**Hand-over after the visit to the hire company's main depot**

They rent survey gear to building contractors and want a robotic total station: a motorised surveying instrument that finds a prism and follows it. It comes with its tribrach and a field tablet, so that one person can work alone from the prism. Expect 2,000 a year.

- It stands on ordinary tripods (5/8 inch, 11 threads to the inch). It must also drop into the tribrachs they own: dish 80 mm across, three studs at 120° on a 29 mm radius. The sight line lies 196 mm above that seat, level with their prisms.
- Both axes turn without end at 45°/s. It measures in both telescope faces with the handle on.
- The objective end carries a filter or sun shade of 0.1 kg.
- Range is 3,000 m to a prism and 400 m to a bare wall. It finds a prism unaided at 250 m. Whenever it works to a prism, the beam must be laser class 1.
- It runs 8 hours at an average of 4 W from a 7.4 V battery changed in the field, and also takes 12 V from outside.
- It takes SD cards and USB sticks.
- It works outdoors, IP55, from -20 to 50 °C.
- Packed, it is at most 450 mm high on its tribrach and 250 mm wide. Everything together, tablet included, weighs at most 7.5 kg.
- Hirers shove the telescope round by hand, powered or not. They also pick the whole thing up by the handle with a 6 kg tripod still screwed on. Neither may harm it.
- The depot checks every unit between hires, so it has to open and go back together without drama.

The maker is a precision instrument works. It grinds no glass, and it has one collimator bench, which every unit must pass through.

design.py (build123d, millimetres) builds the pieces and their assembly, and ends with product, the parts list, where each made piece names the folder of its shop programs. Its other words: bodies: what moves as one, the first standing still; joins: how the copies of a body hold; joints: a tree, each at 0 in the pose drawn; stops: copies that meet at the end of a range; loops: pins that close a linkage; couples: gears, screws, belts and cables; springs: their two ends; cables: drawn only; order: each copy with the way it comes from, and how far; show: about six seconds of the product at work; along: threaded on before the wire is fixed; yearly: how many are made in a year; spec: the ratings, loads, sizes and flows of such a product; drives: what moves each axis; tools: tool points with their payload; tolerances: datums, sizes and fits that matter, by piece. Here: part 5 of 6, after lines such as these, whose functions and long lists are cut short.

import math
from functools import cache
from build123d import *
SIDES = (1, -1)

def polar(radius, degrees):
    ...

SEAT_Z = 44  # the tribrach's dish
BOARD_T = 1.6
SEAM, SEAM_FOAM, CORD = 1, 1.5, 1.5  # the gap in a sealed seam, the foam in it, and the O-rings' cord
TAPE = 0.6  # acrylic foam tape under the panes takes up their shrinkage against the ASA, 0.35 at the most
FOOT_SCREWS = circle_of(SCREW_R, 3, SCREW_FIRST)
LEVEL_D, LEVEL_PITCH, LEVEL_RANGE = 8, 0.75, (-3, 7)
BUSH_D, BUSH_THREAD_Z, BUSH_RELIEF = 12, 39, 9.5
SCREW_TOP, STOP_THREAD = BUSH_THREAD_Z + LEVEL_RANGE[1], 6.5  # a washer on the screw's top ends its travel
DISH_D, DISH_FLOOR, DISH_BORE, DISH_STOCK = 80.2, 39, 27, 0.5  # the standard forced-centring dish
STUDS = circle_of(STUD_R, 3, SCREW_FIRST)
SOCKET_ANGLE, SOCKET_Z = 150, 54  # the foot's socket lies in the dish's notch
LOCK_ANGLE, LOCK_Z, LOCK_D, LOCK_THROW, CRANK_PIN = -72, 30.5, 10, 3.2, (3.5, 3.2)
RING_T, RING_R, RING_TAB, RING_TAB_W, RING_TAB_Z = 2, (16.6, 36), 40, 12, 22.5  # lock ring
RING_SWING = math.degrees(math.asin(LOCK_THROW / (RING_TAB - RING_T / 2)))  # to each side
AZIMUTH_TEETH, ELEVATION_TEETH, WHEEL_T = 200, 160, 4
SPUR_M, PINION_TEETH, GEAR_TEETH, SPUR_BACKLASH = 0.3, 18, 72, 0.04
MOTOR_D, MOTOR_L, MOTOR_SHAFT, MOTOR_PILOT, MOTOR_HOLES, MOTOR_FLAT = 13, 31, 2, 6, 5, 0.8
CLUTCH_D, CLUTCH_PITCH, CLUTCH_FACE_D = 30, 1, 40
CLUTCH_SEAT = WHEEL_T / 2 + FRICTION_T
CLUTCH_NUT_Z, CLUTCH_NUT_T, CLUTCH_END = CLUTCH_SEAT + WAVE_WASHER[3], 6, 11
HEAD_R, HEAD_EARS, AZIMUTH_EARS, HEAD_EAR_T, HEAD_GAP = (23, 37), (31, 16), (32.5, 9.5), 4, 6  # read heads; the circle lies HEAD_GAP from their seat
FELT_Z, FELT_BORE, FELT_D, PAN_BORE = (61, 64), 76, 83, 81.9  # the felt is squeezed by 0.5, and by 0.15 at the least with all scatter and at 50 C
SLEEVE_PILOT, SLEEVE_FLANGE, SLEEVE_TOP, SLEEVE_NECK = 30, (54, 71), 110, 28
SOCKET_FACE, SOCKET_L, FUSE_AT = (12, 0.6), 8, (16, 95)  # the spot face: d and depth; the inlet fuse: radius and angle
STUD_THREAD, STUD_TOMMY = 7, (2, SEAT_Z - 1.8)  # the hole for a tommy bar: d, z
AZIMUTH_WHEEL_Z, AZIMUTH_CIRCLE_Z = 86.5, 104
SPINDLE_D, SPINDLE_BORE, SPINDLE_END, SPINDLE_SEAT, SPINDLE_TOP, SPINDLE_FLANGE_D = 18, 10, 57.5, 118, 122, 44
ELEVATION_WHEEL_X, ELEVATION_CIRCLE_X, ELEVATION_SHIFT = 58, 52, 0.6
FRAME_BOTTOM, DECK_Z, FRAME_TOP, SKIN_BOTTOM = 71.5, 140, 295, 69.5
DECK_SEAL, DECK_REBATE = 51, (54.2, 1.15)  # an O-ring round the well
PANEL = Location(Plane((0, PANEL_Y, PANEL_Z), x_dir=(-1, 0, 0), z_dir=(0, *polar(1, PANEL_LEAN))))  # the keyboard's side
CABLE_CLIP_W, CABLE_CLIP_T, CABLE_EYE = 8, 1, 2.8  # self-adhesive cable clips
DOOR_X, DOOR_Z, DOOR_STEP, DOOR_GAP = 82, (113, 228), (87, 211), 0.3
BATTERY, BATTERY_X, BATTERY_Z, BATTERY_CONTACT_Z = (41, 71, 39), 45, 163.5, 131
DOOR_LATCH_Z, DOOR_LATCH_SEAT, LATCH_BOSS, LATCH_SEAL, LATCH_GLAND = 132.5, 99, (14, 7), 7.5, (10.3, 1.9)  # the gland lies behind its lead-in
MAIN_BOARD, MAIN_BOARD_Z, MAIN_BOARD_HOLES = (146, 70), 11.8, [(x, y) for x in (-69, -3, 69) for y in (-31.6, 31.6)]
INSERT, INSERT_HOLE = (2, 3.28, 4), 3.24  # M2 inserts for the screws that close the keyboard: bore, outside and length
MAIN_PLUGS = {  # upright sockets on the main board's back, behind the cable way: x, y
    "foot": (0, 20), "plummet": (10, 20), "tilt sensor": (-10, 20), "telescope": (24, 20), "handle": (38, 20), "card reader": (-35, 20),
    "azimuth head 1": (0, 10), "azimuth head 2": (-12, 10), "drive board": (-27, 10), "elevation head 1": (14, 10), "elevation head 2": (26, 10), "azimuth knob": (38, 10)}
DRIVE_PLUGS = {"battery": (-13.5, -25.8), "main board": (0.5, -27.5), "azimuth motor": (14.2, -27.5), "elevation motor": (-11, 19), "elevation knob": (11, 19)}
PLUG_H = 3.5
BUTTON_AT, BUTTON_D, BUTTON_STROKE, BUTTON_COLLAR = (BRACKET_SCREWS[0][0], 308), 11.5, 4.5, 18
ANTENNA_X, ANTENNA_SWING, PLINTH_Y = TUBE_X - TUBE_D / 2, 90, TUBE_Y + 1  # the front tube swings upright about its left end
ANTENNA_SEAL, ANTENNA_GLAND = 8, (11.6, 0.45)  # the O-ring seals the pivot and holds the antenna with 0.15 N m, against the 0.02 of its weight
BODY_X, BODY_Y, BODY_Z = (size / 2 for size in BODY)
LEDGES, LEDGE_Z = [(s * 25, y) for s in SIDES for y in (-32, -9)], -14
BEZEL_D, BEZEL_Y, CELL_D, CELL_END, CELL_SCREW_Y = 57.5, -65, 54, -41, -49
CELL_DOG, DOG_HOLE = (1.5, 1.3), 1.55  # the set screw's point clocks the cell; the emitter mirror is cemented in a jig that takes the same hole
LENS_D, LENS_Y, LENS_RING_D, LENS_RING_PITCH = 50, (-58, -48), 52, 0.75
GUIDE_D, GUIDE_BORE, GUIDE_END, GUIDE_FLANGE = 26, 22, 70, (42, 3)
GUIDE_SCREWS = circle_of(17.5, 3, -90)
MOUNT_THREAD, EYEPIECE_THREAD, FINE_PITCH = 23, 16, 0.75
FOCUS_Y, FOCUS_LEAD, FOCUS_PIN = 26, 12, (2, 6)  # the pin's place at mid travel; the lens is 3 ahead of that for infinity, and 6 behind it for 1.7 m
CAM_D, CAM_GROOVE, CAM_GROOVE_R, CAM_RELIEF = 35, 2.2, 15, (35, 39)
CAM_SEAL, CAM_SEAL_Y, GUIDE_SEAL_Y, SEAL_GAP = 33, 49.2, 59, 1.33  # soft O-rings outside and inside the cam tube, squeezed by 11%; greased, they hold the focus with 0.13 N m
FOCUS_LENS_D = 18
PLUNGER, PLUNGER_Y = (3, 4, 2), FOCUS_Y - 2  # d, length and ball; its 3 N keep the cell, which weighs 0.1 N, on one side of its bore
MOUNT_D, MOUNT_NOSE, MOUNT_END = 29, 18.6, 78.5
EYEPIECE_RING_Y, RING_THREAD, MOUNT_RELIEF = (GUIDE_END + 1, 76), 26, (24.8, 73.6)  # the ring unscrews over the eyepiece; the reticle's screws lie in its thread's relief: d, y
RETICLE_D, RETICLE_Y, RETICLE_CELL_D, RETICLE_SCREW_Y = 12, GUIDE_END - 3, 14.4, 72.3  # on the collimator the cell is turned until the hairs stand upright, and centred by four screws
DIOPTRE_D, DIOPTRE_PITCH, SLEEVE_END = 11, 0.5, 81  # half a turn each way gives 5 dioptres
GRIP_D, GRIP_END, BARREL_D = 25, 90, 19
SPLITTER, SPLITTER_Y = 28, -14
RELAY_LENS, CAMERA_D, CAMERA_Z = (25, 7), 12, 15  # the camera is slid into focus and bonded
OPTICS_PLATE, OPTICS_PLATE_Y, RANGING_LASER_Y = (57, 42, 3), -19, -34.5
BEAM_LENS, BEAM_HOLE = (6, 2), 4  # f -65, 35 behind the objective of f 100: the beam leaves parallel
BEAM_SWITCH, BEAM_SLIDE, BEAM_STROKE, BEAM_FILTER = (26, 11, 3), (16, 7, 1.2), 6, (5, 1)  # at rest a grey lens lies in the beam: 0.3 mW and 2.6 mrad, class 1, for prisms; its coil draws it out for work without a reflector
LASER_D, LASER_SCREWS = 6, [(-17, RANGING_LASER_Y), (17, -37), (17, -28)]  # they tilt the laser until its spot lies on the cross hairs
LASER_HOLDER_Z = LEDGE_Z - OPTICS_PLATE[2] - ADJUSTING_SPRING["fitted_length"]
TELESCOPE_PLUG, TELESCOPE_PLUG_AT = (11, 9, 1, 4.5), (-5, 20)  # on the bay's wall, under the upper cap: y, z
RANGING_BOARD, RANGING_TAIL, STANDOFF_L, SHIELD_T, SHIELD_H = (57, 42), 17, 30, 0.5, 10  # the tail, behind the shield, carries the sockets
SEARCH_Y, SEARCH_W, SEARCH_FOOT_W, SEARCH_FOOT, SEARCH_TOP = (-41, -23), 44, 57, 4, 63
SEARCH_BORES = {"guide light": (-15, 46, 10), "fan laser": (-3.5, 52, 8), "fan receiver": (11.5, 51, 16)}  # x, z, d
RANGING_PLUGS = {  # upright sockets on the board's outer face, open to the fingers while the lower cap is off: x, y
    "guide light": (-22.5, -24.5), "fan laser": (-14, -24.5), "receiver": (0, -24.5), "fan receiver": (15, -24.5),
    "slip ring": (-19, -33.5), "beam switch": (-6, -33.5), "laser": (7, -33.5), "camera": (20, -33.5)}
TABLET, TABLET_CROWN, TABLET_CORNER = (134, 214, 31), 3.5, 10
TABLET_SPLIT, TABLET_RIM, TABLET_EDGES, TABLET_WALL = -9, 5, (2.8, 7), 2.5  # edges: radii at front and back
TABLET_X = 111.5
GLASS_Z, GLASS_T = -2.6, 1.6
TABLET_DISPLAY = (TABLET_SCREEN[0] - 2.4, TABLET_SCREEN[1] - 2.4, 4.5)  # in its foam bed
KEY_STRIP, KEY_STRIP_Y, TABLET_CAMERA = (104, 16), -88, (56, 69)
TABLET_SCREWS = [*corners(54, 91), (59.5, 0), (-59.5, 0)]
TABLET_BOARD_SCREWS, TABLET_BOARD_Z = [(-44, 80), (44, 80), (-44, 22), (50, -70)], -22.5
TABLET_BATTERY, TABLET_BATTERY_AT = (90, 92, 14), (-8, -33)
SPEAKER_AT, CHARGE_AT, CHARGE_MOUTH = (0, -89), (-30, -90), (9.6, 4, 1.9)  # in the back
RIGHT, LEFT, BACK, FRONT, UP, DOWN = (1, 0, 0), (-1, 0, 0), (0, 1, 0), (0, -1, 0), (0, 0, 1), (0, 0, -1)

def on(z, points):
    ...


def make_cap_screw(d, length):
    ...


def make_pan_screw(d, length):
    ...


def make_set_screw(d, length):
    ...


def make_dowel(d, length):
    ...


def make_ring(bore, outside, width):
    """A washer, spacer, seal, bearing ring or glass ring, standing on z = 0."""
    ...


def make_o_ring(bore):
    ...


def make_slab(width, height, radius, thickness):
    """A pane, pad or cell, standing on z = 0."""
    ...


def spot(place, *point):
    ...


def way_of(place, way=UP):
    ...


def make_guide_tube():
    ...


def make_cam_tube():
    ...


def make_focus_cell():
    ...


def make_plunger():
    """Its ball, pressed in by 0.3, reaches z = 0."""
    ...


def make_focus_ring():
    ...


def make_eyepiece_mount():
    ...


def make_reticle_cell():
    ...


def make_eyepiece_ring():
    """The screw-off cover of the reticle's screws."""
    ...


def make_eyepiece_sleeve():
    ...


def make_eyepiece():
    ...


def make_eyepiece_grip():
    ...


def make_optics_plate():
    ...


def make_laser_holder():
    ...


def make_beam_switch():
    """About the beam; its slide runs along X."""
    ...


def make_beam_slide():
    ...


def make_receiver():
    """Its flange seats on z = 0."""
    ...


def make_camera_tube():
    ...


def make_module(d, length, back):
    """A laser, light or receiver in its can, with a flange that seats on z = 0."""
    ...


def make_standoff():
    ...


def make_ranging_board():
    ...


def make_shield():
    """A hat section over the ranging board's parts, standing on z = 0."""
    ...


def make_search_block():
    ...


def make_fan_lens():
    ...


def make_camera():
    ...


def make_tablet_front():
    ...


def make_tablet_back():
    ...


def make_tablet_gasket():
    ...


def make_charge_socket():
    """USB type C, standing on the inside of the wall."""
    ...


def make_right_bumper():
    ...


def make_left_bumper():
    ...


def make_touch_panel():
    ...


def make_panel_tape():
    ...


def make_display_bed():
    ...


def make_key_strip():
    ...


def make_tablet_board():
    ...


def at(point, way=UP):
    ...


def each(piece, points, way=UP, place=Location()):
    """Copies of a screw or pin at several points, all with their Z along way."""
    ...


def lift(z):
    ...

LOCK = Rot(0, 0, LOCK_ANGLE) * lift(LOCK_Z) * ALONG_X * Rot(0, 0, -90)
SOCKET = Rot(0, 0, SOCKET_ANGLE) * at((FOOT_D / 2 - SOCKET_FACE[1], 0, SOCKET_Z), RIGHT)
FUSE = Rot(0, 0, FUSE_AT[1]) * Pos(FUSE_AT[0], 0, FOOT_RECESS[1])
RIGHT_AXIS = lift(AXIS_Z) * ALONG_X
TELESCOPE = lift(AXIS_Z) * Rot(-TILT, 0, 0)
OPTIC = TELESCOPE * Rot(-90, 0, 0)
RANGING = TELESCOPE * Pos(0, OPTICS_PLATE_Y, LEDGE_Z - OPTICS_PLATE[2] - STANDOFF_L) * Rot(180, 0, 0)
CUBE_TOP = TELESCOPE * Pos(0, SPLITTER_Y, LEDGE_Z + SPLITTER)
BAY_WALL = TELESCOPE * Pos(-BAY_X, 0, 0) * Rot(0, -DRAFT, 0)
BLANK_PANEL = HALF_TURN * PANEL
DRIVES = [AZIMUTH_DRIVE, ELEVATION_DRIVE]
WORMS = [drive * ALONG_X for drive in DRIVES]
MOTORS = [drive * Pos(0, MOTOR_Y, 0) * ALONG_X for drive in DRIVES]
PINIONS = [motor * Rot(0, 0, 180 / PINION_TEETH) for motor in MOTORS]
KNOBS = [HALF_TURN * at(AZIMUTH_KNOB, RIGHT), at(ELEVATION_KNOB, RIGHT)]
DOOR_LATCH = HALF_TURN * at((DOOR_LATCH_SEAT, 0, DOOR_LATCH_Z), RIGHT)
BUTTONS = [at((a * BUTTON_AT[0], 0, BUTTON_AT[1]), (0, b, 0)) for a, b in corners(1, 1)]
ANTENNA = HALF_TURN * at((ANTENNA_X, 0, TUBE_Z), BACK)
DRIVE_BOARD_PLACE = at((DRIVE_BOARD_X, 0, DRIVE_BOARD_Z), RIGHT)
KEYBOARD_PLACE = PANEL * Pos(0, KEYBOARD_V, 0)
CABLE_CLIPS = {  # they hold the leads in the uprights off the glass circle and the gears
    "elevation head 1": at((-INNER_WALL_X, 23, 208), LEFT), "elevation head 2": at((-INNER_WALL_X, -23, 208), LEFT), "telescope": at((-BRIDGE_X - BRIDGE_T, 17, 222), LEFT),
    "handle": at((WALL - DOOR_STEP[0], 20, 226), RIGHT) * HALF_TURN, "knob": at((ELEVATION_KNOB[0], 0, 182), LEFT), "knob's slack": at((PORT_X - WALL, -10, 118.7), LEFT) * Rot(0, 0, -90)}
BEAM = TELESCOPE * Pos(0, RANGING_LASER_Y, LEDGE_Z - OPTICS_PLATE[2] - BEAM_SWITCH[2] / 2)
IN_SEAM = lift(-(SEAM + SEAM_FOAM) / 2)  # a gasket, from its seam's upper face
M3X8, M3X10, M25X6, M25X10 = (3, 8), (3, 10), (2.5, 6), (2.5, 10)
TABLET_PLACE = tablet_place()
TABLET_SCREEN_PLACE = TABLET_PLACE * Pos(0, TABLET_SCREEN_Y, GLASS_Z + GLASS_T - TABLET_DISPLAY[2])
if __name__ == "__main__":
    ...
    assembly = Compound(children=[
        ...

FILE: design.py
        OPTIC * make_guide_tube(),  # Guide tube-1
        *each(make_cap_screw(*M25X6), on(GUIDE_FLANGE[1], GUIDE_SCREWS), DOWN, OPTIC),  # Guide screw
        OPTIC * make_focus_cell(),  # Focus cell-1
        OPTIC * at((0, GUIDE_BORE / 2, PLUNGER_Y), BACK) * make_plunger(),  # Focus plunger-1
        OPTIC * lift(FOCUS_Y - 10) * make_ring(0, FOCUS_LENS_D, 4),  # Focus lens-1
        TELESCOPE * Pos(0, FOCUS_Y, CAM_GROOVE_R - 0.3 - FOCUS_PIN[1]) * make_dowel(*FOCUS_PIN),  # Focus pin-1
        OPTIC * Rot(0, 0, 90) * make_cam_tube(),  # Cam tube-1
        OPTIC * lift(CAM_SEAL_Y) * make_o_ring(CAM_SEAL),  # Focus seal-1
        OPTIC * lift(GUIDE_SEAL_Y) * make_o_ring(GUIDE_D + SEAL_GAP - CORD),  # Guide seal-1
        OPTIC * make_focus_ring(),  # Focus ring-1
        OPTIC * lift(GUIDE_END - 27.5) * make_ring(0, GUIDE_BORE - 0.06, 20),  # Erecting prism-1
        OPTIC * make_eyepiece_mount(),  # Eyepiece mount-1
        OPTIC * make_reticle_cell(),  # Reticle cell-1
        OPTIC * lift(RETICLE_Y) * make_ring(0, RETICLE_D, 1.5),  # Reticle-1
        *[OPTIC * Rot(0, 0, a) * at((RETICLE_CELL_D / 2 + 4, 0, RETICLE_SCREW_Y), RIGHT) * make_set_screw(2, 4) for a in (0, 90, 180, 270)],  # Reticle screw
        OPTIC * make_eyepiece_ring(),  # Eyepiece ring-1
        OPTIC * make_eyepiece_sleeve(),  # Eyepiece sleeve-1
        OPTIC * make_eyepiece(),  # Eyepiece barrel-1
        OPTIC * lift(GUIDE_END + 2) * make_ring(0, 8, GRIP_END - GUIDE_END - 7),  # Eyepiece lens-1
        OPTIC * make_eyepiece_grip(),  # Eyepiece grip-1
        TELESCOPE * make_optics_plate(),  # Optics plate-1
        TELESCOPE * Pos(0, SPLITTER_Y, LEDGE_Z) * make_slab(SPLITTER, SPLITTER, 0, SPLITTER),  # Splitter prism-1
        CUBE_TOP * make_camera_tube(),  # Camera tube-1
        CUBE_TOP * lift(0.5) * make_ring(0, *RELAY_LENS),  # Relay lens-1
        CUBE_TOP * lift(CAMERA_Z) * make_camera(),  # Aiming camera-1
        TELESCOPE * Pos(0, RANGING_LASER_Y, LEDGE_Z) * make_ring(0, *BEAM_LENS),  # Beam lens-1
        BEAM * lift(-BEAM_SWITCH[2] / 2) * make_beam_switch(),  # Beam switch-1
        BEAM * lift(-BEAM_SLIDE[2] / 2) * make_beam_slide(),  # Beam slide-1
        BEAM * lift(-BEAM_FILTER[1] / 2) * make_ring(0, *BEAM_FILTER),  # Beam filter-1
        TELESCOPE * make_laser_holder(),  # Laser holder-1
        *each(make_cap_screw(2, 10), on(LEDGE_Z, LASER_SCREWS), place=TELESCOPE),  # Laser screw
        BAY_WALL * at((0, *TELESCOPE_PLUG_AT), RIGHT) * make_slab(*TELESCOPE_PLUG),  # Telescope plug-1
        TELESCOPE * at((0, RANGING_LASER_Y, LASER_HOLDER_Z - OPTICS_PLATE[2]), DOWN) * make_module(LASER_D, OPTICS_PLATE[2], 10),  # Ranging laser-1
        TELESCOPE * at((0, SPLITTER_Y, LEDGE_Z - OPTICS_PLATE[2]), DOWN) * make_receiver(),  # Ranging receiver-1
        *each(make_standoff(), on(LEDGE_Z - OPTICS_PLATE[2], LEDGES), DOWN, TELESCOPE),  # Standoff
        RANGING * make_ranging_board(),  # Ranging board-1
        RANGING * lift(BOARD_T) * make_shield(),  # Shield-1
        *each(make_cap_screw(*M25X6), on(BOARD_T + SHIELD_T, [(x, OPTICS_PLATE_Y - y) for x, y in LEDGES]), place=RANGING),  # Shield screw
        TELESCOPE * make_search_block(),  # Search block-1
        *each(make_cap_screw(*M25X10), on(BODY_Z + SEARCH_FOOT, LEDGES[::2]), place=TELESCOPE),  # Search block screw
        (SEARCH := {name: TELESCOPE * at((x, SEARCH_Y[1], z), BACK) * make_module(d, 17, 4) for name, (x, z, d) in SEARCH_BORES.items()})["guide light"],  # Guide light-1
        SEARCH["fan laser"],  # Fan laser-1
        SEARCH["fan receiver"],  # Fan receiver-1
        TELESCOPE * Pos(SEARCH_BORES["fan receiver"][0], SEARCH_Y[0], SEARCH_BORES["fan receiver"][1]) * make_fan_lens(),  # Fan lens-1
        TABLET_PLACE * make_tablet_back(),  # Tablet back-1
        TABLET_PLACE * make_tablet_front(),  # Tablet front-1
        TABLET_PLACE * lift(TABLET_SPLIT) * IN_SEAM * make_tablet_gasket(),  # Tablet gasket-1
        *each(make_pan_screw(2.9, 9.5), on(GLASS_Z - 16.7, TABLET_SCREWS), DOWN, TABLET_PLACE),  # Tablet screw
        *[TABLET_PLACE * Rot(0, 0, a) * make_right_bumper() for a in (0, 180)],  # Right bumper
        *[TABLET_PLACE * Rot(0, 0, a) * make_left_bumper() for a in (0, 180)],  # Left bumper
        TABLET_PLACE * lift(GLASS_Z - TAPE) * make_panel_tape(),  # Panel tape-1
        TABLET_PLACE * make_touch_panel(),  # Touch panel-1
        TABLET_SCREEN_PLACE * make_display_bed(),  # Display bed-1
        TABLET_SCREEN_PLACE * make_slab(*TABLET_DISPLAY[:2], 0, TABLET_DISPLAY[2]),  # Tablet display-1
        TABLET_PLACE * make_key_strip(),  # Key strip-1
        TABLET_PLACE * Pos(*TABLET_CAMERA, GLASS_Z + GLASS_T - 5) * make_ring(0, 5.9, 4.8),  # Tablet camera-1
        TABLET_PLACE * make_tablet_board(),  # Tablet computer-1
        *each(make_pan_screw(2.2, 6.5), on(TABLET_BOARD_Z + 1.2, TABLET_BOARD_SCREWS), place=TABLET_PLACE),  # Tablet board screw
        TABLET_PLACE * Pos(*TABLET_BATTERY_AT, TABLET_WALL - TABLET[2]) * make_slab(*TABLET_BATTERY[:2], 3, TABLET_BATTERY[2]),  # Tablet battery-1
        TABLET_PLACE * Pos(*SPEAKER_AT, TABLET_WALL - TABLET[2]) * make_slab(28, 12, 5, 5),  # Tablet speaker-1
        TABLET_PLACE * Pos(*CHARGE_AT, TABLET_WALL - TABLET[2]) * make_charge_socket(),  # Charging socket-1
    ])


# ---------------------------------------------------------------- Product

GREY, YELLOW, BLACK, ANODISED = "#9b9b9d plastic", "#e9c318 paint", "#1c1c1e plastic", "#161618 anodised"
DIE_CAST, ALUMINIUM, STAINLESS, BRASS = "aluminium A380", "aluminium 6061-T6", "stainless steel 303", "brass C360"
FOAM = "foam"  # closed-cell EPDM, squeezed by 30 to 38%


def made(name, material, finish, **more):
    return {name: {"folder": name.lower().replace(" ", "_"), "material": material, "finish": finish, **more}}


def unit(name, sold_as, material, finish, grams, **more):
    return {name: {"bought": sold_as, "material": material, "finish": finish, "grams": grams, **more}}


def standard(size, *names, **more):
    return {name: {"bought": size, **more} for name in names}


def thread(male, d, pitch, z0, z1, x=0, y=0):
    return {"male": male, "d": d, "pitch": pitch, "from": [x, y, z0], "to": [x, y, z1]}


def copies(text):
    """Copies by name: "Foot, Stud*3, Worm-2, Ball*3-4" is Foot-1, Stud-1 to Stud-3, Worm-2, Ball-3 and Ball-4."""
    names = []
    for item in text.split(", "):
        name, star, span = item.partition("*")
        first, _, last = span.rpartition("-")
        names += [f"{name}-{k}" for k in range(int(first or 1), int(last) + 1)] if star else [item if item[-1].isdigit() or item[0] == "@" else item + "-1"]
    return names


def joined(how, pieces, to):
    pieces, to = copies(pieces), copies(to)
    return [[piece, to[k * len(to) // len(pieces)], how] for k, piece in enumerate(pieces)]


def put(text, way=None, travel=80, **more):
    return {"put": copies(text), **({"from": list(way), "travel": travel} if way else {}), **more}


def group(name, *steps):
    return {"group": name, "steps": list(steps)}


def hinge(name, carrier, place, **more):
    return {"name": name, "type": "hinge", "on": carrier, "moves": name, "at": spot(place), "axis": way_of(place), **more}


def slide(name, carrier, point, way, **more):
    return {"name": name, "type": "slide", "on": carrier, "moves": name, "at": point, "axis": way, **more}


def cable(body, d, first, points, last, place=Location(), finish="black rubber"):
    """A cable that leaves its first point along first, and enters its last along last."""
    path = [Vector(spot(place, *p)) for p in points]
    legs = [(b - a).normalized() for a, b in zip(path, path[1:])]
    ways = [way_of(place, first), *[tuple((a + b).normalized()) for a, b in zip(legs, legs[1:])], way_of(place, last)]
    return {"d": d, "finish": finish, "through": [[body, [round(v, 2) for v in p], [round(v, 3) for v in w]] for p, w in zip(path, ways)]}


def to_main_board(plug, d, first, *points):
    return cable("azimuth", d, first, [*points, *[spot(KEYBOARD_PLACE, *MAIN_PLUGS[plug], MAIN_BOARD_Z - z) for z in (12, PLUG_H)]], KEY_SIDE)


def drive_plug(plug, out=0):
    """Where a lead leaves an upright socket of the drive board or, out from its edge, a lying one."""
    x, y = DRIVE_PLUGS[plug]
    return spot(DRIVE_BOARD_PLACE, x, y - out, BOARD_T + (2.3 if out else PLUG_H))


def in_clip(name):
    """The two points between which a lead runs straight through its clip."""
    return [spot(CABLE_CLIPS[name], 0, -2 * s, CABLE_CLIP_T + CABLE_EYE / 2) for s in SIDES]


def to_ranging_board(plug, d, first, *points):
    """Each lead runs back over the board, and in a loose bow round its rear edge to the socket."""
    x, y = RANGING_PLUGS[plug][0], OPTICS_PLATE_Y - RANGING_PLUGS[plug][1]
    edge, inner = OPTICS_PLATE_Y + RANGING_BOARD[1] / 2 + RANGING_TAIL, LEDGE_Z - OPTICS_PLATE[2] - STANDOFF_L
    plug_z, bow = inner - BOARD_T - PLUG_H, edge + 10
    return cable("elevation", d, first, [*points, (x, edge, inner + 8), (x, bow, inner - 3), (x, (y + bow) / 2, plug_z - 8), (x, y, plug_z)], UP, TELESCOPE)


def drive_steps(k, name):
    """Builds the worm drive with copies number k; the worm takes its bearings aside, where its ends can be backed up."""
    out, back, above, below = (way_of(DRIVES[k - 1], way) for way in (RIGHT, LEFT, UP, DOWN))
    first, second = (lambda what, n=n: f"{what} bearing outer-{n}, {what} bearing inner-{n}" for n in (2 * k - 1, 2 * k))
    return [
        group(f"worm {k}", put(f"Worm-{k}"), put(first("Worm"), back, 10), put(second("Worm"), out, 15)),
        group(
            name, put(f"Worm carrier-{k}"), put(first("Pivot"), below, 10), put(f"Pivot post-{k}", below, 25), put(second("Pivot"), above, 10), put(f"@worm {k}", out, 45),
            put(f"Motor stator-{k}, Motor rotor-{k}", back, 60), put(f"Motor screw*{2 * k - 1}-{2 * k}", out, 20), put(f"Pinion-{k}", out, 20), put(f"Pinion set screw-{k}", way_of(PINIONS[k - 1], RIGHT), 5),
            put(f"Spur gear-{k}", out, 20), put(f"Gear set screw-{k}", way_of(WORMS[k - 1], RIGHT), 20), put(f"Mesh spring-{k}", way_of(DRIVES[k - 1], FRONT), 25))]


def clutch_steps(k, wheel, way, **screwed):
    return [put(name, way, 45, **(screwed if name == wheel else {})) for name in (f"Friction washer-{2 * k - 1}", wheel, f"Friction washer-{2 * k}", f"Clutch spring-{k}", f"Clutch nut-{k}")]


def knob_steps(k, out):
    inward = [-v for v in out]
    return [put(f"Knob encoder body-{k}, Knob encoder shaft-{k}", inward, 60), put(f"Knob encoder nut-{k}", out, 25), put(f"Drive knob-{k}", out, 25)]


MOTOR = "coreless DC motor 13 x 31, 7.4 V, 2.5 W, 3 mNm, 9000 rpm, shaft with a flat, with magnetic encoder and suppression capacitor"
AZIMUTH_SLIP_RING, ELEVATION_SLIP_RING = "through-bore slip ring 26 mm with a drive dog, 6 ways, 2 A", "capsule slip ring 16 mm with a drive pin, 8 ways, 2 A"
KNOB_ENCODER, READ_HEAD = "sealed rotary encoder 11 mm, no detents, 20 pulses, knurled shaft 6 x 15", "absolute optical encoder read head, LED and line sensor, 3.3 V"
TRUNNION_BALLS, TOUCH_SCREEN = "flanged ball bearing F6805-2RS, 25 x 37 x 7, class P5, clearance C4", "7 inch touch display 1280 x 800, bonded"
EYEPIECE, SIGHT, BUBBLE = "sealed eyepiece f 6.7 mm, M16 x 0.75, with a stiff dioptre thread and stops", "optical coarse sight 7.5 x 28", "circular bubble level 18 mm, 6 minutes"
WAVE_SPRING, PENNY_WASHER = "wave spring washer for bearing 6203, 39.6 x 33.2 x 0.5, 70 N", "large or penny washer ISO7093 M3, 9 x 0.8, zinc steel"
FILTER_SLIDE = "solenoid filter slide 26 x 11 x 3 with spring return and position sensor, 5 V 0.25 W, fitted with a grey lens of 6%, f -1000 mm"
PIVOT_BALLS = "miniature ball bearing MR74-ZZ, 4 x 7 x 2.5"
AHEAD, BEHIND, ABOVE, BELOW = (way_of(TELESCOPE, way) for way in (FRONT, BACK, UP, DOWN))
KEY_SIDE, BLANK_SIDE, LOCK_SIDE = way_of(PANEL), way_of(BLANK_PANEL), way_of(LOCK)
TABLET_UNDER = [-v for v in BLANK_SIDE]
BUTTON_JOINTS = [f"handle button {k}" for k in (1, 2, 3, 4)]
CLUTCH_THREAD = lambda middle: [thread(True, CLUTCH_D, CLUTCH_PITCH, middle + CLUTCH_END, middle + CLUTCH_SEAT + 2)]

product = {
    "name": "Robotic total station",
    "yearly": 2000,
    "pieces": {
        **made("Base plate", DIE_CAST, "#18181a paint"),
        **made("Tripod nut", STAINLESS, "blackened steel"),
        **made("Vee pad", "stainless steel 420", "stainless steel"),
        **made("Spring plate", "stainless spring steel 301", "blackened steel", flexible=True),
        **made("Foot screw", STAINLESS, "stainless steel", threads=[thread(True, LEVEL_D, LEVEL_PITCH, SCREW_TOP, 26)]),
        **made("Foot knob", "ASA", BLACK),
        **made("Foot bush", BRASS, "brass", threads=[thread(False, LEVEL_D, LEVEL_PITCH, 27, BUSH_THREAD_Z)]),
        **made("Foot cap", "ASA", BLACK),
        **made("Tribrach body", DIE_CAST, "#18181a paint"),
        **made("Lock ring", "stainless steel 304", "stainless steel"),
        **made("Lock shaft", STAINLESS, "stainless steel"),
        **made("Lock knob", "ASA", "#303032 plastic"),
        **made("Foot", ALUMINIUM, YELLOW, threads=[thread(False, 5, 0.8, SEAT_Z, SEAT_Z + STUD_THREAD, *p) for p in STUDS]),
        **made("Stud", STAINLESS, "stainless steel", threads=[thread(True, 5, 0.8, SEAT_Z + STUD_THREAD, SEAT_Z + 1.5)]),
        **made("Axis sleeve", "case-hardening steel 16MnCr5", "bright steel", threads=CLUTCH_THREAD(AZIMUTH_WHEEL_Z)),
        **made("Spindle", "bearing steel 100Cr6", "bright steel"),
        **made("Stop collar", STAINLESS, "stainless steel"),
        **made("Labyrinth ring", "ASA", BLACK),
        **made("Circle guard", "ASA", BLACK),
        **made("Plummet holder", "aluminium 5052-H32", "aluminium"),
        **made("Circle hub", ALUMINIUM, ANODISED),
        **made("Azimuth wheel", "phosphor bronze", "bronze"),
        **made("Elevation wheel", "phosphor bronze", "bronze"),
        **made("Clutch nut", ALUMINIUM, ANODISED, threads=[thread(False, CLUTCH_D, CLUTCH_PITCH, -1.5, CLUTCH_NUT_T)]),
        **made("Worm carrier", ALUMINIUM, ANODISED),
        **made("Pivot post", STAINLESS, "stainless steel"),
        **made("Worm", "alloy steel 42CrMo4", "bright steel"),
        **made("Spur gear", BRASS, "brass"),
        **made("Pinion", STAINLESS, "stainless steel"),
        **made("Mesh spring", "stainless steel 304", "stainless steel"),
        **made("Adjusting spring", "stainless steel 304", "stainless steel"),
        **made("Frame", DIE_CAST, YELLOW),
        **made("Deck plate", "aluminium 5052-H32", YELLOW),
        **made("Bottom pan", "ASA", "#e9c318 plastic"),
        **made("Blank cover", DIE_CAST, YELLOW),
        **made("Panel gasket", FOAM, "black foam"),
        **made("Drive trunnion", STAINLESS, "stainless steel", threads=CLUTCH_THREAD(ELEVATION_WHEEL_X)),
        **made("Circle trunnion", STAINLESS, "stainless steel"),
        **made("Slip ring bridge", "aluminium 5052-H32", "aluminium"),
        **made("Drive board", "FR4", "green"),
        **made("Side gasket", FOAM, "#949496 rubber"),
        **made("Port cover", "ASA", GREY),
        **made("Battery cover", "ASA", GREY),
        **made("Battery door", "ASA", GREY),
        **made("Door gasket", FOAM, "black foam"),
        **made("Card door", "silicone", "#9b9b9d rubber", flexible=True),
        **made("Door latch", "ASA", BLACK),
        **made("Latch tongue", "stainless steel 304", "stainless steel"),
        **made("Drive knob", "ASA", BLACK),
        **made("Keyboard back", "ASA", BLACK),
        **made("Keyboard front", "ASA", "#3a3a3c plastic"),
        **made("Keyboard gasket", FOAM, "black foam"),
        **made("Keypad", "silicone", "#c8c8c8 rubber"),
        **made("Main board", "FR4", "green"),
        **made("Latch bracket", "stainless steel 304", "stainless steel"),
        **made("Latch button", ALUMINIUM, ANODISED),
        **made("Latch spring", "stainless steel 304", "stainless steel"),
        **made("Handle rear shell", "ASA", GREY),
        **made("Handle front shell", "ASA", GREY),
        **made("Antenna cover", "ASA", GREY),
        **made("Antenna back", "ASA", GREY),
        **made("Antenna pivot", STAINLESS, "stainless steel"),
        **made("Radio gasket", FOAM, "#949496 rubber"),
        **made("Sole pad", FOAM, "black foam"),
        **made("Display tape", FOAM, "black foam"),
        **made("Panel tape", FOAM, "black foam"),
        **made("Radio board", "FR4", "green"),
        **made("Telescope body", DIE_CAST, YELLOW, inside="black paint"),
        **made("Upper cap", "ASA", "#a9a9ad plastic"),
        **made("Lower cap", "ASA", "#a9a9ad plastic"),
        **made("Cap gasket", FOAM, "#a9a9ad rubber"),
        **made("Objective cell", ALUMINIUM, ANODISED, threads=[thread(False, LENS_RING_D, LENS_RING_PITCH, BEZEL_Y, LENS_Y[0] - 1)]),
        **made("Lens ring", ALUMINIUM, ANODISED, threads=[thread(True, LENS_RING_D, LENS_RING_PITCH, LENS_Y[0], LENS_Y[0] - 4.5)]),
        **made("Guide tube", BRASS, "#2a2622 blackened brass", threads=[thread(False, MOUNT_THREAD, FINE_PITCH, GUIDE_END, GUIDE_END - 5)]),
        **made("Cam tube", BRASS, "brass"),
        **made("Focus cell", ALUMINIUM, ANODISED),
        **made("Focus ring", "ASA", "#2a2a2c plastic"),
        **made("Eyepiece mount", ALUMINIUM, ANODISED, threads=[thread(True, MOUNT_THREAD, FINE_PITCH, GUIDE_END - 5, GUIDE_END - 1.5), thread(False, EYEPIECE_THREAD, FINE_PITCH, MOUNT_END, MOUNT_END - 3.5), thread(True, RING_THREAD, FINE_PITCH, EYEPIECE_RING_Y[1], MOUNT_RELIEF[1])]),
        **made("Reticle cell", BRASS, "#2a2622 blackened brass"),
        **made("Eyepiece ring", ALUMINIUM, ANODISED, threads=[thread(False, RING_THREAD, FINE_PITCH, *EYEPIECE_RING_Y)]),
        **made("Camera tube", ALUMINIUM, ANODISED),
        **made("Laser holder", ALUMINIUM, ANODISED),
        **made("Eyepiece grip", "ASA", BLACK),
        **made("Optics plate", ALUMINIUM, ANODISED),
        **made("Search block", ALUMINIUM, ANODISED),
        **made("Ranging board", "FR4", "green"),
        **made("Shield", "brass C260", "brass"),
        **made("Tablet back", "ASA", "#77777a plastic"),
        **made("Tablet front", "ASA", "#77777a plastic"),
        **made("Tablet gasket", FOAM, "#6a6a6d rubber"),
        **made("Right bumper", "rubber EPDM", "#ee7a1c rubber"),
        **made("Left bumper", "rubber EPDM", "#ee7a1c rubber"),
        **standard("ISO4762 M3x6", "Stop screw"),
        **standard("ISO4762 M3x8", "Spring plate screw", "Bracket screw"),
        **standard("ISO4762 M3x10", "Sleeve screw", "Spindle screw"),
        **standard("ISO4762 M3x12", "Cover screw", finish="stainless steel"),
        **standard("ISO4762 M3x16", "Trunnion screw"),
        **standard("ISO4762 M2.5x6", "Slip ring screw", "Bridge screw", "Drive board screw", "Shield screw", "Guide screw"),
        **standard("ISO4762 M2.5x8", "Head screw"),
        **standard("ISO4762 M2.5x8", "Cap screw", finish="stainless steel"),
        **standard("ISO4762 M2.5x8", "Handle screw", finish="blackened steel"),
        **standard("ISO4762 M2.5x10", "Search block screw"),
        **standard("ISO4762 M2x4", "Stator screw"),
        **standard("ISO4762 M1.6x6", "Motor screw"),
        **standard("ISO4762 M3x25", "Azimuth head screw"),
        **standard("ISO4762 M2.5x25", "Pivot screw"),
        **standard("ISO4762 M2x10", "Tilt screw", "Plummet screw", "Laser screw"),
        **standard("ISO10642 M3x8", "Deck screw", finish="stainless steel"),
        **standard("ISO7045 M2.5x5", "Panel screw", finish="stainless steel"),
        **standard("ISO7045 M2.5x8", "Pan screw", "Guard screw", finish="stainless steel"),
        **standard("TAPPING 2.2x6.5", "Main board screw", "Tablet board screw"),
        **standard("TAPPING 2.2x6.5", "Sight screw", finish="blackened steel"),
        **standard("ISO4762 M2x8", "Keyboard screw", finish="blackened steel"),
        **standard("ISO4762 M2x12", "Tie screw", finish="blackened steel"),
        **standard("TAPPING 2.9x9.5", "Tablet screw", "Tongue screw"),
        **standard("ISO4026 M2x3", "Gear set screw"),
        **standard("ISO4026 M1.6x2", "Pinion set screw"),
        **standard("ISO4026 M2x4", "Reticle screw"),
        **standard("ISO4026 M2.5x4", "Lock set screw"),
        **standard("ISO2338 4x10", "Carrier pin"),
        **standard("BALL 4", "Ball"),
        **standard("BALL 6", "Foot ball"),
        **standard(f"ORING {DECK_SEAL}x{CORD}", "Deck seal"),
        **standard(f"ORING {LATCH_SEAL}x{CORD}", "Latch seal"),
        **standard(f"ORING {ANTENNA_SEAL}x{CORD}", "Antenna seal"),
        **standard("DIN6799 6", "Antenna clip", finish="stainless steel"),
        **standard("BEARING 684", "Worm bearing outer", "Worm bearing inner"),
        **unit("Focus pin", "hardened dowel pin 2 m6 x 6, steel, ISO 8734", "steel", "bright steel", 0.15),
        **unit("Focus plunger", "smooth ball plunger 3 x 4, 3 N, acetal ball", "stainless steel", "stainless steel", 0.15),
        **unit("Focus seal", f"soft O-ring {CAM_SEAL} x {CORD}, EPDM 50 Shore A, greased", "rubber EPDM", "black rubber", 0.2),
        **unit("Guide seal", f"soft O-ring {GUIDE_D} x {CORD}, EPDM 50 Shore A, greased", "rubber EPDM", "black rubber", 0.2),
        **unit("Cell set screw", "set screw with dog point M2.5 x 4, ISO 4028", "steel", "blackened steel", 0.1, threads=[thread(True, 2.5, 0.45, 0, CELL_DOG[1] - 4)]),
        **unit("Telescope plug", "in-line socket, 8 poles, 2 A", "PBT", "black plastic", 1),
        **unit("Stop washer", PENNY_WASHER, "steel", "zinc steel", 0.35),
        **unit("Tongue washer", PENNY_WASHER, "steel", "zinc steel", 0.35),
        **unit("Lock ring screw", "pan head screw with shoulder DIN 923 M3 x 3, A2", "stainless steel", "stainless steel", 1, threads=[thread(True, 3, 0.5, 0, -4.5)]),
        **unit("Play screw", "nylon-tipped adjusting screw M3 x 8, tip 2 mm", "stainless steel", "blackened steel", 0.3, threads=[thread(True, 3, 0.5, 0, -7)]),
        **unit("Pivot bearing outer", PIVOT_BALLS, "bearing steel", "bright steel", 0.25),
        **unit("Pivot bearing inner", PIVOT_BALLS, "bearing steel", "bright steel", 0.1),
        **unit("Axis spring", "wave spring washer for bearing 6000, 25.6 x 21.4 x 0.3, 40 N", "spring steel", "bright steel", 0.4, flexible=True),
        **unit("Thrust washer", "thrust washer 18 x 26 x 1, PTFE-faced bronze", "bronze", "bronze", 2.2),
        **unit("Inlet fuse", "resettable fuse 1.1 A 30 V in an in-line socket, 6 poles", "PBT", "black plastic", 1),
        **unit("Lock spring", WAVE_SPRING, "spring steel", "bright steel", 1.4, flexible=True),
        **unit("Spindle circlip", "shaft circlip DIN 471 18 x 1.2", "spring steel", "blackened steel", 1.1, flexible=True),
        **unit("Clutch spring", WAVE_SPRING, "spring steel", "bright steel", 1.4, flexible=True),
        **unit("Preload washer", "wave spring washer for bearing 6201, 31.6 x 26.4 x 0.4, 50 N", "spring steel", "bright steel", 0.8, flexible=True),
        **unit("Friction washer", "friction washer 30 x 40 x 1, phenolic laminate", "phenolic laminate", "#5a3a22 plastic", 0.8),
        **unit("Foot seal", f"soft felt ring {FELT_BORE} x {FELT_D} x 3, greased", "felt", "dark grey felt", 0.7),
        **unit("Trunnion seal", "soft felt ring 24.8 x 37.5 x 2, greased", "felt", "black felt", 0.4),
        **unit("Cable bush", "barbed nylon bush for an 8 mm hole", "PA6", "black plastic", 0.1),
        **unit("Cable clip", "self-adhesive nylon cable clip 8 x 8, for leads to 2.8 mm", "PA6", "black plastic", 0.1),
        **unit("Battery pad", "self-adhesive foam pad 26 x 16 x 5", "foam", "black foam", 0.3),
        **unit("Trunnion bearing outer", TRUNNION_BALLS, "bearing steel", "bright steel", 16),
        **unit("Trunnion bearing inner", TRUNNION_BALLS, "bearing steel", "bright steel", 8),
        **unit("Long spacer", "round spacer M2.5 x 40, female-female, 4.5 across", "brass", "brass", 3.7, threads=[thread(False, 2.5, 0.45, 0, 8), thread(False, 2.5, 0.45, 40, 32)]),
        **unit("Short spacer", "round spacer M2.5 x 30, female-female, 4.5 across", "brass", "brass", 2.8, threads=[thread(False, 2.5, 0.45, 0, 8), thread(False, 2.5, 0.45, 30, 22)]),
        **unit("Standoff", "hexagon standoff M2.5 x 30, male-female, brass", "brass", "brass", 5.3, threads=[thread(True, 2.5, 0.45, 0, -6), thread(False, 2.5, 0.45, STANDOFF_L, STANDOFF_L - 7)]),
        **unit("Keyboard insert", "heat-set insert M2 x 4, brass, for a 3.2 mm hole", "brass", "brass", 0.2, threads=[thread(False, 2, 0.4, 0, INSERT[2])]),
        **unit("Bubble mount", BUBBLE, "aluminium", "black paint", 3),
        **unit("Bubble vial", BUBBLE, "glass", "#dfe8d0 glass", 1.5),
        **unit("Power socket", "push-pull socket size 0, 5 pins, 12 V 4 A, IP68, with a lead and plug", "brass", "#222222 chrome", 3.4, threads=[thread(True, 9, 0.5, 0, -SOCKET_L)]),
        **unit("Azimuth slip ring stator", AZIMUTH_SLIP_RING, "aluminium", "black plastic", 18),
        **unit("Azimuth slip ring rotor", AZIMUTH_SLIP_RING, "brass", "gold", 9),
        **unit("Elevation slip ring stator", ELEVATION_SLIP_RING, "aluminium", "black plastic", 9),
        **unit("Elevation slip ring rotor", ELEVATION_SLIP_RING, "brass", "gold", 6),
        **unit("Encoder circle", "coded glass encoder circle 60 x 34 x 3, absolute", "glass", "#b8c8d0 glass", 14),
        **unit("Azimuth encoder head", READ_HEAD + ", tapped ears", "aluminium", "black plastic", 9, threads=[thread(False, 3, 0.5, 0, HEAD_EAR_T, AZIMUTH_EARS[0], s * AZIMUTH_EARS[1]) for s in SIDES]),
        **unit("Elevation encoder head", READ_HEAD, "aluminium", "black plastic", 9),
        **unit("Motor stator", MOTOR, "steel", "nickel", 14, threads=[thread(False, 1.6, 0.35, 0, -2.8, 0, s * MOTOR_HOLES) for s in SIDES]),
        **unit("Motor rotor", MOTOR, "steel", "copper", 7),
        **unit("Laser plummet", "laser module 6 x 10, 635 nm, class 2, 3.3 V 0.1 W", "brass", "brass", 2),
        **unit("Tilt sensor", "two-axis liquid tilt sensor with three ears, 4 minutes, 3.3 V", "aluminium", "black plastic", 7),
        **unit("Knob encoder body", KNOB_ENCODER, "zinc steel", "zinc steel", 4.5, threads=[thread(True, 7, 0.75, 0.5, 7)]),
        **unit("Knob encoder shaft", KNOB_ENCODER, "aluminium", "aluminium", 1.1),
        **unit("Knob encoder nut", "panel nut M7 x 0.75", "steel", "blackened steel", 0.7, threads=[thread(False, 7, 0.75, 0, 2)]),
        **unit("Card reader", "SD card and USB A socket module, 5 V", "PBT", "black plastic", 12),
        **unit("Battery", "lithium-ion battery pack 7.4 V 4.4 Ah with protection, thermistor, key grooves and pull tab", "ABS", "#2c2c2e plastic", 200),
        **unit("Battery contacts", "spring battery connector, 3 poles, 3 A", "PBT", "gold", 1),
        **unit("Handle contacts", "spring contact block, 5 poles, 1 A", "PBT", "black plastic", 1),

        **unit("Display", "3.5 inch colour touch display 640 x 480, 3.3 V 0.8 W", "glass", "#0c0e12 plastic", 45),
        **unit("Antenna", "2.4 GHz sleeve dipole antenna 6 x 118", "PC", "black plastic", 8),
        **unit("Light pipe", "press-in light pipe 3 mm", "PC", "clear", 0.1),
        **unit("Plummet window", "glass window 10 x 1, coated", "glass", "clear", 0.2),
        **unit("Search window", "filter glass window 44.5 x 24 x 1", "glass", "#0c1010 glass", 2.7),
        **unit("Sight", SIGHT, "PC", "black plastic", 2),
        **unit("Sight lens", SIGHT, "acrylic", "#b8b4b0 plastic", 0.8),
        **unit("Objective lens", "cemented objective lens 50 x 14, f 100 mm, lanthanum glass, coated, ground to order", "glass", "#0e080a glass", 75),
        **unit("Emitter mirror", "45 degree rod mirror in a 10 mm cell", "aluminium", "#3a3632 paint", 3),
        **unit("Focus lens", "negative achromat lens 18 mm, f -75 mm", "glass", "clear", 3),
        **unit("Erecting prism", "roof erecting prism in a 22 mm cell", "glass", "clear", 18),
        **unit("Reticle", "glass reticle 12 x 1.5 with cross hairs", "glass", "clear", 0.4),
        **unit("Eyepiece sleeve", EYEPIECE, "brass", "black paint", 7, threads=[thread(True, EYEPIECE_THREAD, FINE_PITCH, MOUNT_END - 3.5, MOUNT_END), thread(False, DIOPTRE_D, DIOPTRE_PITCH, SLEEVE_END, MOUNT_END - 3.5)]),
        **unit("Eyepiece barrel", EYEPIECE, "brass", "black paint", 14, threads=[thread(True, DIOPTRE_D, DIOPTRE_PITCH, GUIDE_END + 2, SLEEVE_END + DIOPTRE_PITCH / 2)]),
        **unit("Eyepiece lens", EYEPIECE, "glass", "clear", 2),
        **unit("Splitter prism", "dichroic beam splitter cube 28 mm, two crossed coatings", "glass", "#3c0a12 coating", 55),
        **unit("Relay lens", "aspheric lens 25 x 7, f 30 mm, coated", "glass", "clear", 7),
        **unit("Beam lens", "plano-concave lens 6 x 2, f -65 mm, coated", "glass", "clear", 0.15),
        **unit("Beam switch", FILTER_SLIDE, "PBT", "black plastic", 1.5),
        **unit("Beam slide", FILTER_SLIDE, "PBT", "black plastic", 0.15),
        **unit("Beam filter", FILTER_SLIDE, "glass", "#404040 glass", 0.05),
        **unit("Aiming camera", "infrared camera module without lens, with illuminator, 3.3 V 0.4 W", "PC", "black plastic", 3),
        **unit("Ranging laser", "laser module 658 nm, 4.7 mW, with adjustable collimator and a fibre tap, class 3R, 5 V 0.3 W", "brass", "brass", 5),
        **unit("Ranging receiver", "avalanche photodiode receiver with lens f 30 mm, voltage-set attenuator (1 to 10000) and bias, thermistor, and a shutter between lens and reference fibre, 5 V", "aluminium", "nickel", 19),
        **unit("Guide light", "two-colour LED guide light, 5 V 0.3 W", "aluminium", "black paint", 4),
        **unit("Fan laser", "line laser module 850 nm, class 1, 5 V 0.3 W", "aluminium", "black paint", 3),
        **unit("Fan receiver", "photodiode receiver module, 5 V", "aluminium", "black paint", 10),
        **unit("Fan lens", "coated cylinder lens 19 x 20", "glass", "#48b0ac coating", 3),
        **unit("Touch panel", TOUCH_SCREEN, "glass", "#38383a plastic", 30),
        **unit("Tablet display", TOUCH_SCREEN, "glass", "#060608 plastic", 150),
        **unit("Display bed", TOUCH_SCREEN, "foam", "#060608 foam", 1),
        **unit("Key strip", "membrane keypad, 10 keys", "PET", "#262628 plastic", 3),
        **unit("Tablet camera", "camera module 2 megapixel", "PC", "#050505 plastic", 0.5),
        **unit("Tablet computer", "single-board tablet computer with radios and shield, 3.8 V 4 W", "FR4", "green", 65),
        **unit("Tablet battery", "lithium-ion battery pack 3.7 V 39 Wh with protection and thermistor", "ABS", "#2c2c2e plastic", 230),
        **unit("Tablet speaker", "waterproof micro speaker 28 x 12, 8 ohm 1 W", "ABS", "black plastic", 3),
        **unit("Charging socket", "sealed USB type C socket with lead, 5 V 3 A, IP68", "PBT", "black plastic", 2),
    },
    "bodies": {
        "base": copies("Base plate, Tripod nut, Vee pad*3, Spring plate, Spring plate screw*3"),
        **{f"foot screw {k}": copies(f"Foot screw-{k}, Foot ball-{k}, Foot knob-{k}, Stop washer-{k}, Stop screw-{k}") for k in (1, 2, 3)},
        "level": copies("Tribrach body, Foot bush*3, Play screw*3, Foot cap*3, Bubble mount, Bubble vial, Lock spring*3, Lock ring screw*3, Lock set screw"),
        "instrument": copies(
            "Foot, Stud*3, Power socket, Inlet fuse, Foot seal, Labyrinth ring, Axis sleeve, Sleeve screw*4, Azimuth wheel, Friction washer*2, Clutch spring, Clutch nut, Circle hub, Encoder circle, Ball*16, Thrust washer, "
            "Azimuth slip ring stator, Slip ring screw*3, Plummet window"),
        "lock knob": copies("Lock shaft, Lock knob"),
        "lock ring": copies("Lock ring"),
        "azimuth": copies(
            "Frame, Spindle, Spindle screw*4, Spindle circlip, Stop collar, Axis spring, Azimuth slip ring rotor, Tilt sensor, Tilt screw*3, Adjusting spring*6, Cable bush, Cable bush-5, Deck seal, Deck plate, "
            "Plummet holder, Laser plummet, Plummet screw*3, Circle guard, Guard screw*4, Cable clip*6, "
            "Deck screw*4, Bubble mount-2, Bubble vial-2, Azimuth encoder head*2, Azimuth head screw*4, Pivot post*2, Pivot bearing outer*4, Pivot bearing inner*4, "
            "Elevation encoder head*2, Head screw*4, Worm carrier*2, Pivot screw*2, Carrier pin*2, Mesh spring*2, Worm bearing outer*4, Motor stator*2, Motor screw*4, Bottom pan, Pan screw*4, "
            "Trunnion bearing outer*2, Trunnion seal*2, Slip ring bridge, Bridge screw*2, Elevation slip ring stator, Stator screw*2, Drive board, Drive board screw*4, Side gasket*2, Port cover, "
            "Battery cover, Cover screw*6, Knob encoder body*2, Knob encoder nut*2, Card reader, Card door, Battery contacts, Door gasket, Panel gasket*2, Blank cover, Panel screw*8, Keyboard back, "
            "Keyboard insert*6, Main board, Main board screw*4, Keyboard gasket, Keypad, Display, Display tape, Sole pad*2, Keyboard front, Keyboard screw*4, Tie screw*2, Latch bracket*2, Bracket screw*4, Handle contacts"),
        "handle": copies("Handle rear shell, Handle front shell, Radio gasket, Antenna seal, Long spacer*4, Short spacer*2, Handle screw*12, Radio board, Light pipe*4, Handle contacts-2, Latch spring*2"),
        "antenna": copies("Antenna back, Antenna cover, Antenna, Antenna pivot, Antenna clip"),
        **{f"{axis} worm": copies(f"Worm-{k}, Spur gear-{k}, Gear set screw-{k}, Worm bearing inner*{2 * k - 1}-{2 * k}") for k, axis in ((1, "azimuth"), (2, "elevation"))},
        **{f"{axis} rotor": copies(f"Motor rotor-{k}, Pinion-{k}, Pinion set screw-{k}") for k, axis in ((1, "azimuth"), (2, "elevation"))},
        **{f"{axis} knob": copies(f"Knob encoder shaft-{k}, Drive knob-{k}") for k, axis in ((1, "azimuth"), (2, "elevation"))},
        "battery": copies("Battery"),
        "battery door": copies("Battery door, Battery pad, Latch seal"),
        "door latch": copies("Door latch, Latch tongue, Tongue washer, Tongue screw"),
        **{name: [f"Latch button-{k + 1}"] for k, name in enumerate(BUTTON_JOINTS)},
        "elevation": copies(
            "Telescope body, Drive trunnion, Circle trunnion, Trunnion bearing inner*2, Preload washer, Trunnion screw*6, Elevation wheel, Friction washer*3-4, Clutch spring-2, Clutch nut-2, "
            "Encoder circle-2, Elevation slip ring rotor, Upper cap, Lower cap, Cap gasket*2, Cap screw*8, Search window, Sight*2, Sight lens*2, Sight screw*4, Objective cell, Cell set screw, Objective lens, "
            "Lens ring, Emitter mirror, Guide tube, Guide screw*3, Erecting prism, Eyepiece mount, Reticle cell, Reticle, Reticle screw*4, Eyepiece ring, Eyepiece sleeve, Optics plate, Cable bush*2-4, Splitter prism, "
            "Camera tube, Relay lens, Beam lens, Laser holder, Laser screw*3, Adjusting spring*7-9, Beam switch, Telescope plug, "
            "Aiming camera, Ranging laser, Ranging receiver, Standoff*4, Ranging board, Shield, Shield screw*4, Search block, Search block screw*2, Guide light, Fan laser, Fan receiver, Fan lens"),
        "beam slide": copies("Beam slide, Beam filter"),
        "focus ring": copies("Cam tube, Focus seal, Guide seal, Focus ring"),
        "dioptre": copies("Eyepiece barrel, Eyepiece lens, Eyepiece grip"),
        "focus lens": copies("Focus cell, Focus lens, Focus pin, Focus plunger"),
        "tablet": copies(
            "Tablet back, Tablet front, Tablet gasket, Tablet screw*6, Right bumper*2, Left bumper*2, Panel tape, Touch panel, Display bed, Tablet display, Key strip, Tablet camera, Tablet computer, Tablet board screw*4, "
            "Tablet battery, Tablet speaker, Charging socket"),
    },
    # "glue" is optical cement between glasses and under lenses of up to 10 mm; silicone that stays soft under the cube, the camera tube, the circles and the larger lenses, and round the search window;
    # retaining compound on round seats, of a medium grade that warmth undoes in the trunnion bearings; thread lock on the clutch nuts; and self-adhesive film on foam, on the cable clips and under the tablet's battery.
    # Sealant that stays soft closes the pan's joint, the socket's thread, the slip ring's flange, the trunnions', objective's and eyepiece's seats, the handle's lead and the screws that pass a wall; screws in metal, but not the keyboard's, get thread lock. Neither is listed
    # The bubbles are bonded in while the axis stands plumb, in place of adjusting screws; the tablet's battery has no door of its own
    "joins": [
        *joined("press", "Tripod nut", "Base plate"), *joined("glue", "Vee pad*3", "Base plate"), *joined("press", "Foot knob*3", "Foot screw*3"), *joined("press", "Foot bush*3", "Tribrach body"), *joined("glue", "Foot cap*3", "Foot bush*3"),
        *joined("glue", "Bubble mount*2", "Tribrach body, Deck plate"), *joined("press", "Lock knob", "Lock shaft"), *joined("glue", "Foot ball*3", "Foot screw*3"),
        *joined("glue", "Clutch nut*2", "Axis sleeve, Drive trunnion"), *joined("press", "Cable bush*5", "Frame, Telescope body, Optics plate, Optics plate, Frame"),
        *joined("glue", "Circle hub, Encoder circle*2", "Axis sleeve, Circle hub, Circle trunnion"), *joined("glue", "Laser plummet, Labyrinth ring", "Plummet holder, Foot"),
        *joined("glue", "Panel gasket*2", "Frame"), *joined("press", "Carrier pin*2, Trunnion bearing outer*2, Trunnion seal*2", "Frame"),
        *joined("glue", "Worm bearing outer*4", "Worm carrier*2"), *joined("press", "Worm bearing inner*4", "Worm*2"), *joined("glue", "Pivot bearing outer*4", "Worm carrier*2"), *joined("glue", "Pivot bearing inner*4", "Pivot post*2"),
        *joined("glue", "Plummet window, Inlet fuse", "Azimuth slip ring stator"), *joined("glue", "Trunnion bearing inner*2", "Drive trunnion, Circle trunnion"),
        *joined("glue", "Cable clip*6", "Frame, Frame, Slip ring bridge, Battery cover, Port cover, Port cover"),
        *joined("press", "Keyboard insert*6", "Keyboard back"), *joined("press", "Drive knob*2", "Knob encoder shaft*2"), *joined("glue", "Card reader", "Port cover"), *joined("press", "Card door", "Port cover"),
        *joined("glue", "Battery contacts, Handle contacts, Door gasket", "Battery cover"), *joined("glue", "Battery pad", "Battery door"), *joined("glue", "Display tape, Display", "Keyboard front, Display tape"),
        *joined("weld", "Antenna cover", "Antenna back"), *joined("glue", "Antenna, Antenna pivot", "Antenna back"), *joined("glue", "Sole pad*2", "Port cover, Battery cover"), *joined("press", "Light pipe*4", "Handle rear shell"),
        *joined("glue", "Radio gasket, Handle contacts-2", "Handle rear shell"), *joined("glue", "Search window", "Upper cap"), *joined("glue", "Emitter mirror", "Objective lens"),
        *joined("glue", "Focus lens, Focus pin, Focus plunger", "Focus cell"), *joined("glue", "Focus ring", "Cam tube"), *joined("glue", "Erecting prism", "Guide tube"),
        *joined("glue", "Reticle, Eyepiece grip", "Reticle cell, Eyepiece barrel"), *joined("glue", "Splitter prism, Beam lens, Beam switch, Ranging receiver", "Optics plate"),
        *joined("glue", "Ranging laser, Telescope plug", "Laser holder, Telescope body"), *joined("glue", "Relay lens, Aiming camera", "Camera tube"),
        *joined("glue", "Camera tube", "Splitter prism"), *joined("glue", "Guide light, Fan laser, Fan receiver, Fan lens", "Search block"),
        *joined("glue", "Right bumper*2, Left bumper*2, Tablet battery, Tablet speaker, Charging socket", "Tablet back"), *joined("glue", "Panel tape", "Tablet front"), *joined("glue", "Touch panel, Key strip", "Panel tape"), *joined("glue", "Tablet camera", "Touch panel"),
    ],
    "joints": [
        *[hinge(f"foot screw {k + 1}", "base", Pos(p), **({"range": [-360 * z / LEVEL_PITCH for z in LEVEL_RANGE[::-1]]} if k == 0 else {})) for k, p in enumerate(FOOT_SCREWS)],
        slide("level", "base", (0, 0, SEAT_Z), UP, range=LEVEL_RANGE),
        hinge("lock knob", "level", LOCK, range=[-180, 0]),
        hinge("lock ring", "level", lift(DISH_FLOOR), range=[-2 * RING_SWING, 0]),  # it also sinks by RING_LIFT as it opens
        slide("instrument", "level", (0, 0, SEAT_Z), UP, range=[0, 20], comes_out=True, holds_by="hand", after={"lock knob": -180}),
        hinge("azimuth", "instrument", lift(SLEEVE_TOP)),
        hinge("elevation", "azimuth", RIGHT_AXIS),
        *[hinge(f"{axis} worm", "azimuth", place) for axis, place in zip(("azimuth", "elevation"), WORMS)],
        *[hinge(f"{axis} rotor", "azimuth", place) for axis, place in zip(("azimuth", "elevation"), MOTORS)],
        *[hinge(f"{axis} knob", "azimuth", place) for axis, place in zip(("azimuth", "elevation"), KNOBS)],
        hinge("focus ring", "elevation", OPTIC * lift(FOCUS_Y), range=[-180, 180], holds_by=["Focus seal-1", "Telescope body-1"]),
        slide("focus lens", "elevation", spot(OPTIC, 0, 0, FOCUS_Y), BEHIND, range=[-FOCUS_LEAD / 2, FOCUS_LEAD / 2]),
        slide("beam slide", "elevation", spot(BEAM), RIGHT, range=[0, BEAM_STROKE]),
        hinge("dioptre", "elevation", OPTIC * lift(SLEEVE_END), type="screw", pitch=DIOPTRE_PITCH, range=[-180, 180], holds_by=["Eyepiece barrel-1", "Eyepiece sleeve-1"]),
        slide("battery door", "azimuth", (-DOOR_X, 0, BATTERY_Z), LEFT, range=[0, 60], comes_out=True, after={"door latch": 90}),
        slide("battery", "azimuth", (-BATTERY_X, 0, BATTERY_Z), LEFT, range=[0, 40], comes_out=True, after={"battery door": 60}),
        hinge("door latch", "battery door", DOOR_LATCH, range=[0, 90], holds_by=["Latch tongue-1", "Battery cover-1"]),
        slide("handle", "azimuth", (0, 0, FRAME_TOP), UP, range=[0, 30], comes_out=True, holds_by="hand", after={name: BUTTON_STROKE for name in BUTTON_JOINTS}),
        *[slide(name, "handle", spot(place, 0, 0, BUTTON_COLLAR), way_of(place, DOWN), range=[0, BUTTON_STROKE]) for name, place in zip(BUTTON_JOINTS, BUTTONS)],
        hinge("antenna", "handle", ANTENNA * lift(PLINTH_Y), range=[0, ANTENNA_SWING], holds_by=["Antenna seal-1", "Antenna back-1"]),
        slide("tablet", "base", spot(BLANK_PANEL, TABLET_X, 0, 20), FRONT, range=[0, 120], loose=True),
    ],
    "stops": [
        *[{"joint": "lock knob", "at": end, "between": ["Lock shaft-1", "Lock ring-1"]} for end in (-180, 0)],
        *[{"joint": "focus lens", "at": s * FOCUS_LEAD / 2, "between": ["Focus pin-1", "Guide tube-1"]} for s in SIDES],
        *[{"joint": "beam slide", "at": end, "between": ["Beam slide-1", "Beam switch-1"]} for end in (0, BEAM_STROKE)],
        {"joint": "level", "at": LEVEL_RANGE[0], "between": ["Foot bush-1", "Foot knob-1"]},
        {"joint": "level", "at": LEVEL_RANGE[1], "between": ["Foot bush-1", "Stop washer-1"]},
        *[{"joint": "door latch", "at": end, "between": ["Latch tongue-1", "Battery door-1"]} for end in (0, 90)],
        *[{"joint": "antenna", "at": end, "between": ["Antenna back-1", "Handle front shell-1"]} for end in (0, ANTENNA_SWING)],
        *[{"joint": name, "at": 0, "between": [f"Latch button-{k + 1}", "Handle front shell-1" if k % 2 else "Handle rear shell-1"]} for k, name in enumerate(BUTTON_JOINTS)],
        *[{"joint": name, "at": BUTTON_STROKE, "between": [f"Latch button-{k + 1}", f"Latch bracket-{k // 2 + 1}"]} for k, name in enumerate(BUTTON_JOINTS)],
    ],
    "couples": [
        {"follows": "level", "drive": "foot screw 1", "ratio": -LEVEL_PITCH / 360, "between": ["Foot bush-1", "Foot screw-1"]},
        *[{"follows": f"foot screw {k}", "drive": "level", "ratio": -360 / LEVEL_PITCH, "between": [f"Foot screw-{k}", f"Foot bush-{k}"]} for k in (2, 3)],
        {"follows": "azimuth worm", "drive": "azimuth", "ratio": -AZIMUTH_TEETH, "between": ["Worm-1", "Azimuth wheel-1"]},
        {"follows": "elevation worm", "drive": "elevation", "ratio": -ELEVATION_TEETH, "between": ["Worm-2", "Elevation wheel-1"]},
        *[{"follows": f"{axis} rotor", "drive": f"{axis} worm", "ratio": -GEAR_TEETH / PINION_TEETH, "between": [f"Pinion-{k}", f"Spur gear-{k}"]} for k, axis in ((1, "azimuth"), (2, "elevation"))],
        {"follows": "focus lens", "drive": "focus ring", "ratio": -FOCUS_LEAD / 360, "between": ["Focus pin-1", "Cam tube-1"]},
    ],
    "loops": [{"between": ["lock ring", "lock knob"], "type": "slot", "at": spot(LOCK, 0, LOCK_THROW, RING_TAB - RING_T / 2), "axis": LOCK_SIDE, "along": UP}],
    "springs": [{"copy": f"Latch spring-{k + 1}", "from": [BUTTON_JOINTS[2 * k], spot(BUTTONS[2 * k], 0, 0, 8)], "to": [BUTTON_JOINTS[2 * k + 1], spot(BUTTONS[2 * k + 1], 0, 0, 8)]} for k in (0, 1)],
    "drives": [  # through 800 and 640 to 1; rated: what the sprung mesh holds with a margin, for 1.6 of the motor's 3 mNm; peak: where the clutches slip
        {"joint": "azimuth", "by": ["Motor stator-1", "Motor rotor-1"], "rated": 0.35, "peak": 0.6, "speed": 45},
        {"joint": "elevation", "by": ["Motor stator-2", "Motor rotor-2"], "rated": 0.28, "peak": 0.6, "speed": 45},
        {"joint": "beam slide", "by": ["Beam switch-1", "Beam slide-1"], "rated": 0.02, "peak": 0.04, "speed": 100},  # the solenoid, less its return spring
    ],
    "tools": [{"on": "Objective cell-1", "at": spot(OPTIC, 0, 0, BEZEL_Y), "payload_kg": 0.1}],  # a filter or a sun shade
    # Supply. Battery, 7.4 V 2 A, or the foot's socket, 12 V 1.1 A, through its own resettable fuse, the azimuth slip ring and the main board: both reach the drive board's diodes and 2 A fuse.
    # Behind that fuse a transistor switches everything: the power key turns it on, and the drive board's controller holds it until the key is pressed again.
    # 5 V 2 A from the drive board's converter: main board, telescope (through the elevation slip ring), handle (through its contacts), card reader. 3.3 V from each board's own regulator.
    # Motors, 0.7 A at the most: each on a bridge of the drive board's DRV8848, with a current limit; their encoders and the elevation knob go to its controller.
    # Main board: four encoder heads, tilt sensor, plummet, azimuth knob, display, keys. Ranging board: ranging laser and receiver, beam switch, camera, fan, guide light. Radio board: antenna.
    # The ranging laser's supply is switched, and comes on for a prism or while tracking only when the beam switch's sensor finds the grey lens in the beam; without current the lens lies there.
    # The controller levels each echo by the receiver's attenuator (10000 to 1) and bias (10 to 1) and by the amplifier's gain (20 to 1). A TCXO of 0.5 ppm gives the length scale.
    # On each board, sockets that differ in voltage or pin order differ in series or in their number of poles.
    # There are no brakes and no stop button: the worms lock themselves, the clutches slip, a stall time-out puts the bridges to sleep, and the power key cuts their supply.
    # The handle's radio bay is sealed, and its contact blocks are potted; its legs drain past the brackets. The contacts are dead until the handle grounds its sense pin, and have a 0.35 A resettable fuse.
    # Each lead to the keyboard has 80 mm of slack, so that it can be laid beside the frame while it is plugged in; the slack lies on the circle guard's floor, outside its drum
    # In the uprights the leads lie taut in their clips; the elevation knob's has 25 mm of slack behind its lower clip, too little to reach the drive
    # The tablet has its own 3.7 V battery on a three-core lead, is charged through its USB socket, and talks to the handle by radio.
    "cables": [
        cable("instrument", 1.5, way_of(SOCKET, DOWN), [spot(SOCKET, 0, 0, -SOCKET_L), (*polar(21, SOCKET_ANGLE), SOCKET_Z), (*polar(16.3, SOCKET_ANGLE - 17), SOCKET_Z), spot(FUSE, 0, 5, 5)], way_of(FUSE, FRONT)),
        cable("instrument", 1.5, FRONT, [(0, -5, 5), (-2, -10.5, 5), (-7.5, -9.8, 5)], LEFT, FUSE),
        to_main_board("foot", 1.8, UP, (0, 3.8, SPINDLE_END + 6), (0, 3.6, 98), (0, 3.2, 113), (0, 3.2, 119.5), (0, 5.3, 124), (0, 11, 125.8), (0, 21, 126), (0, 31, 126)),
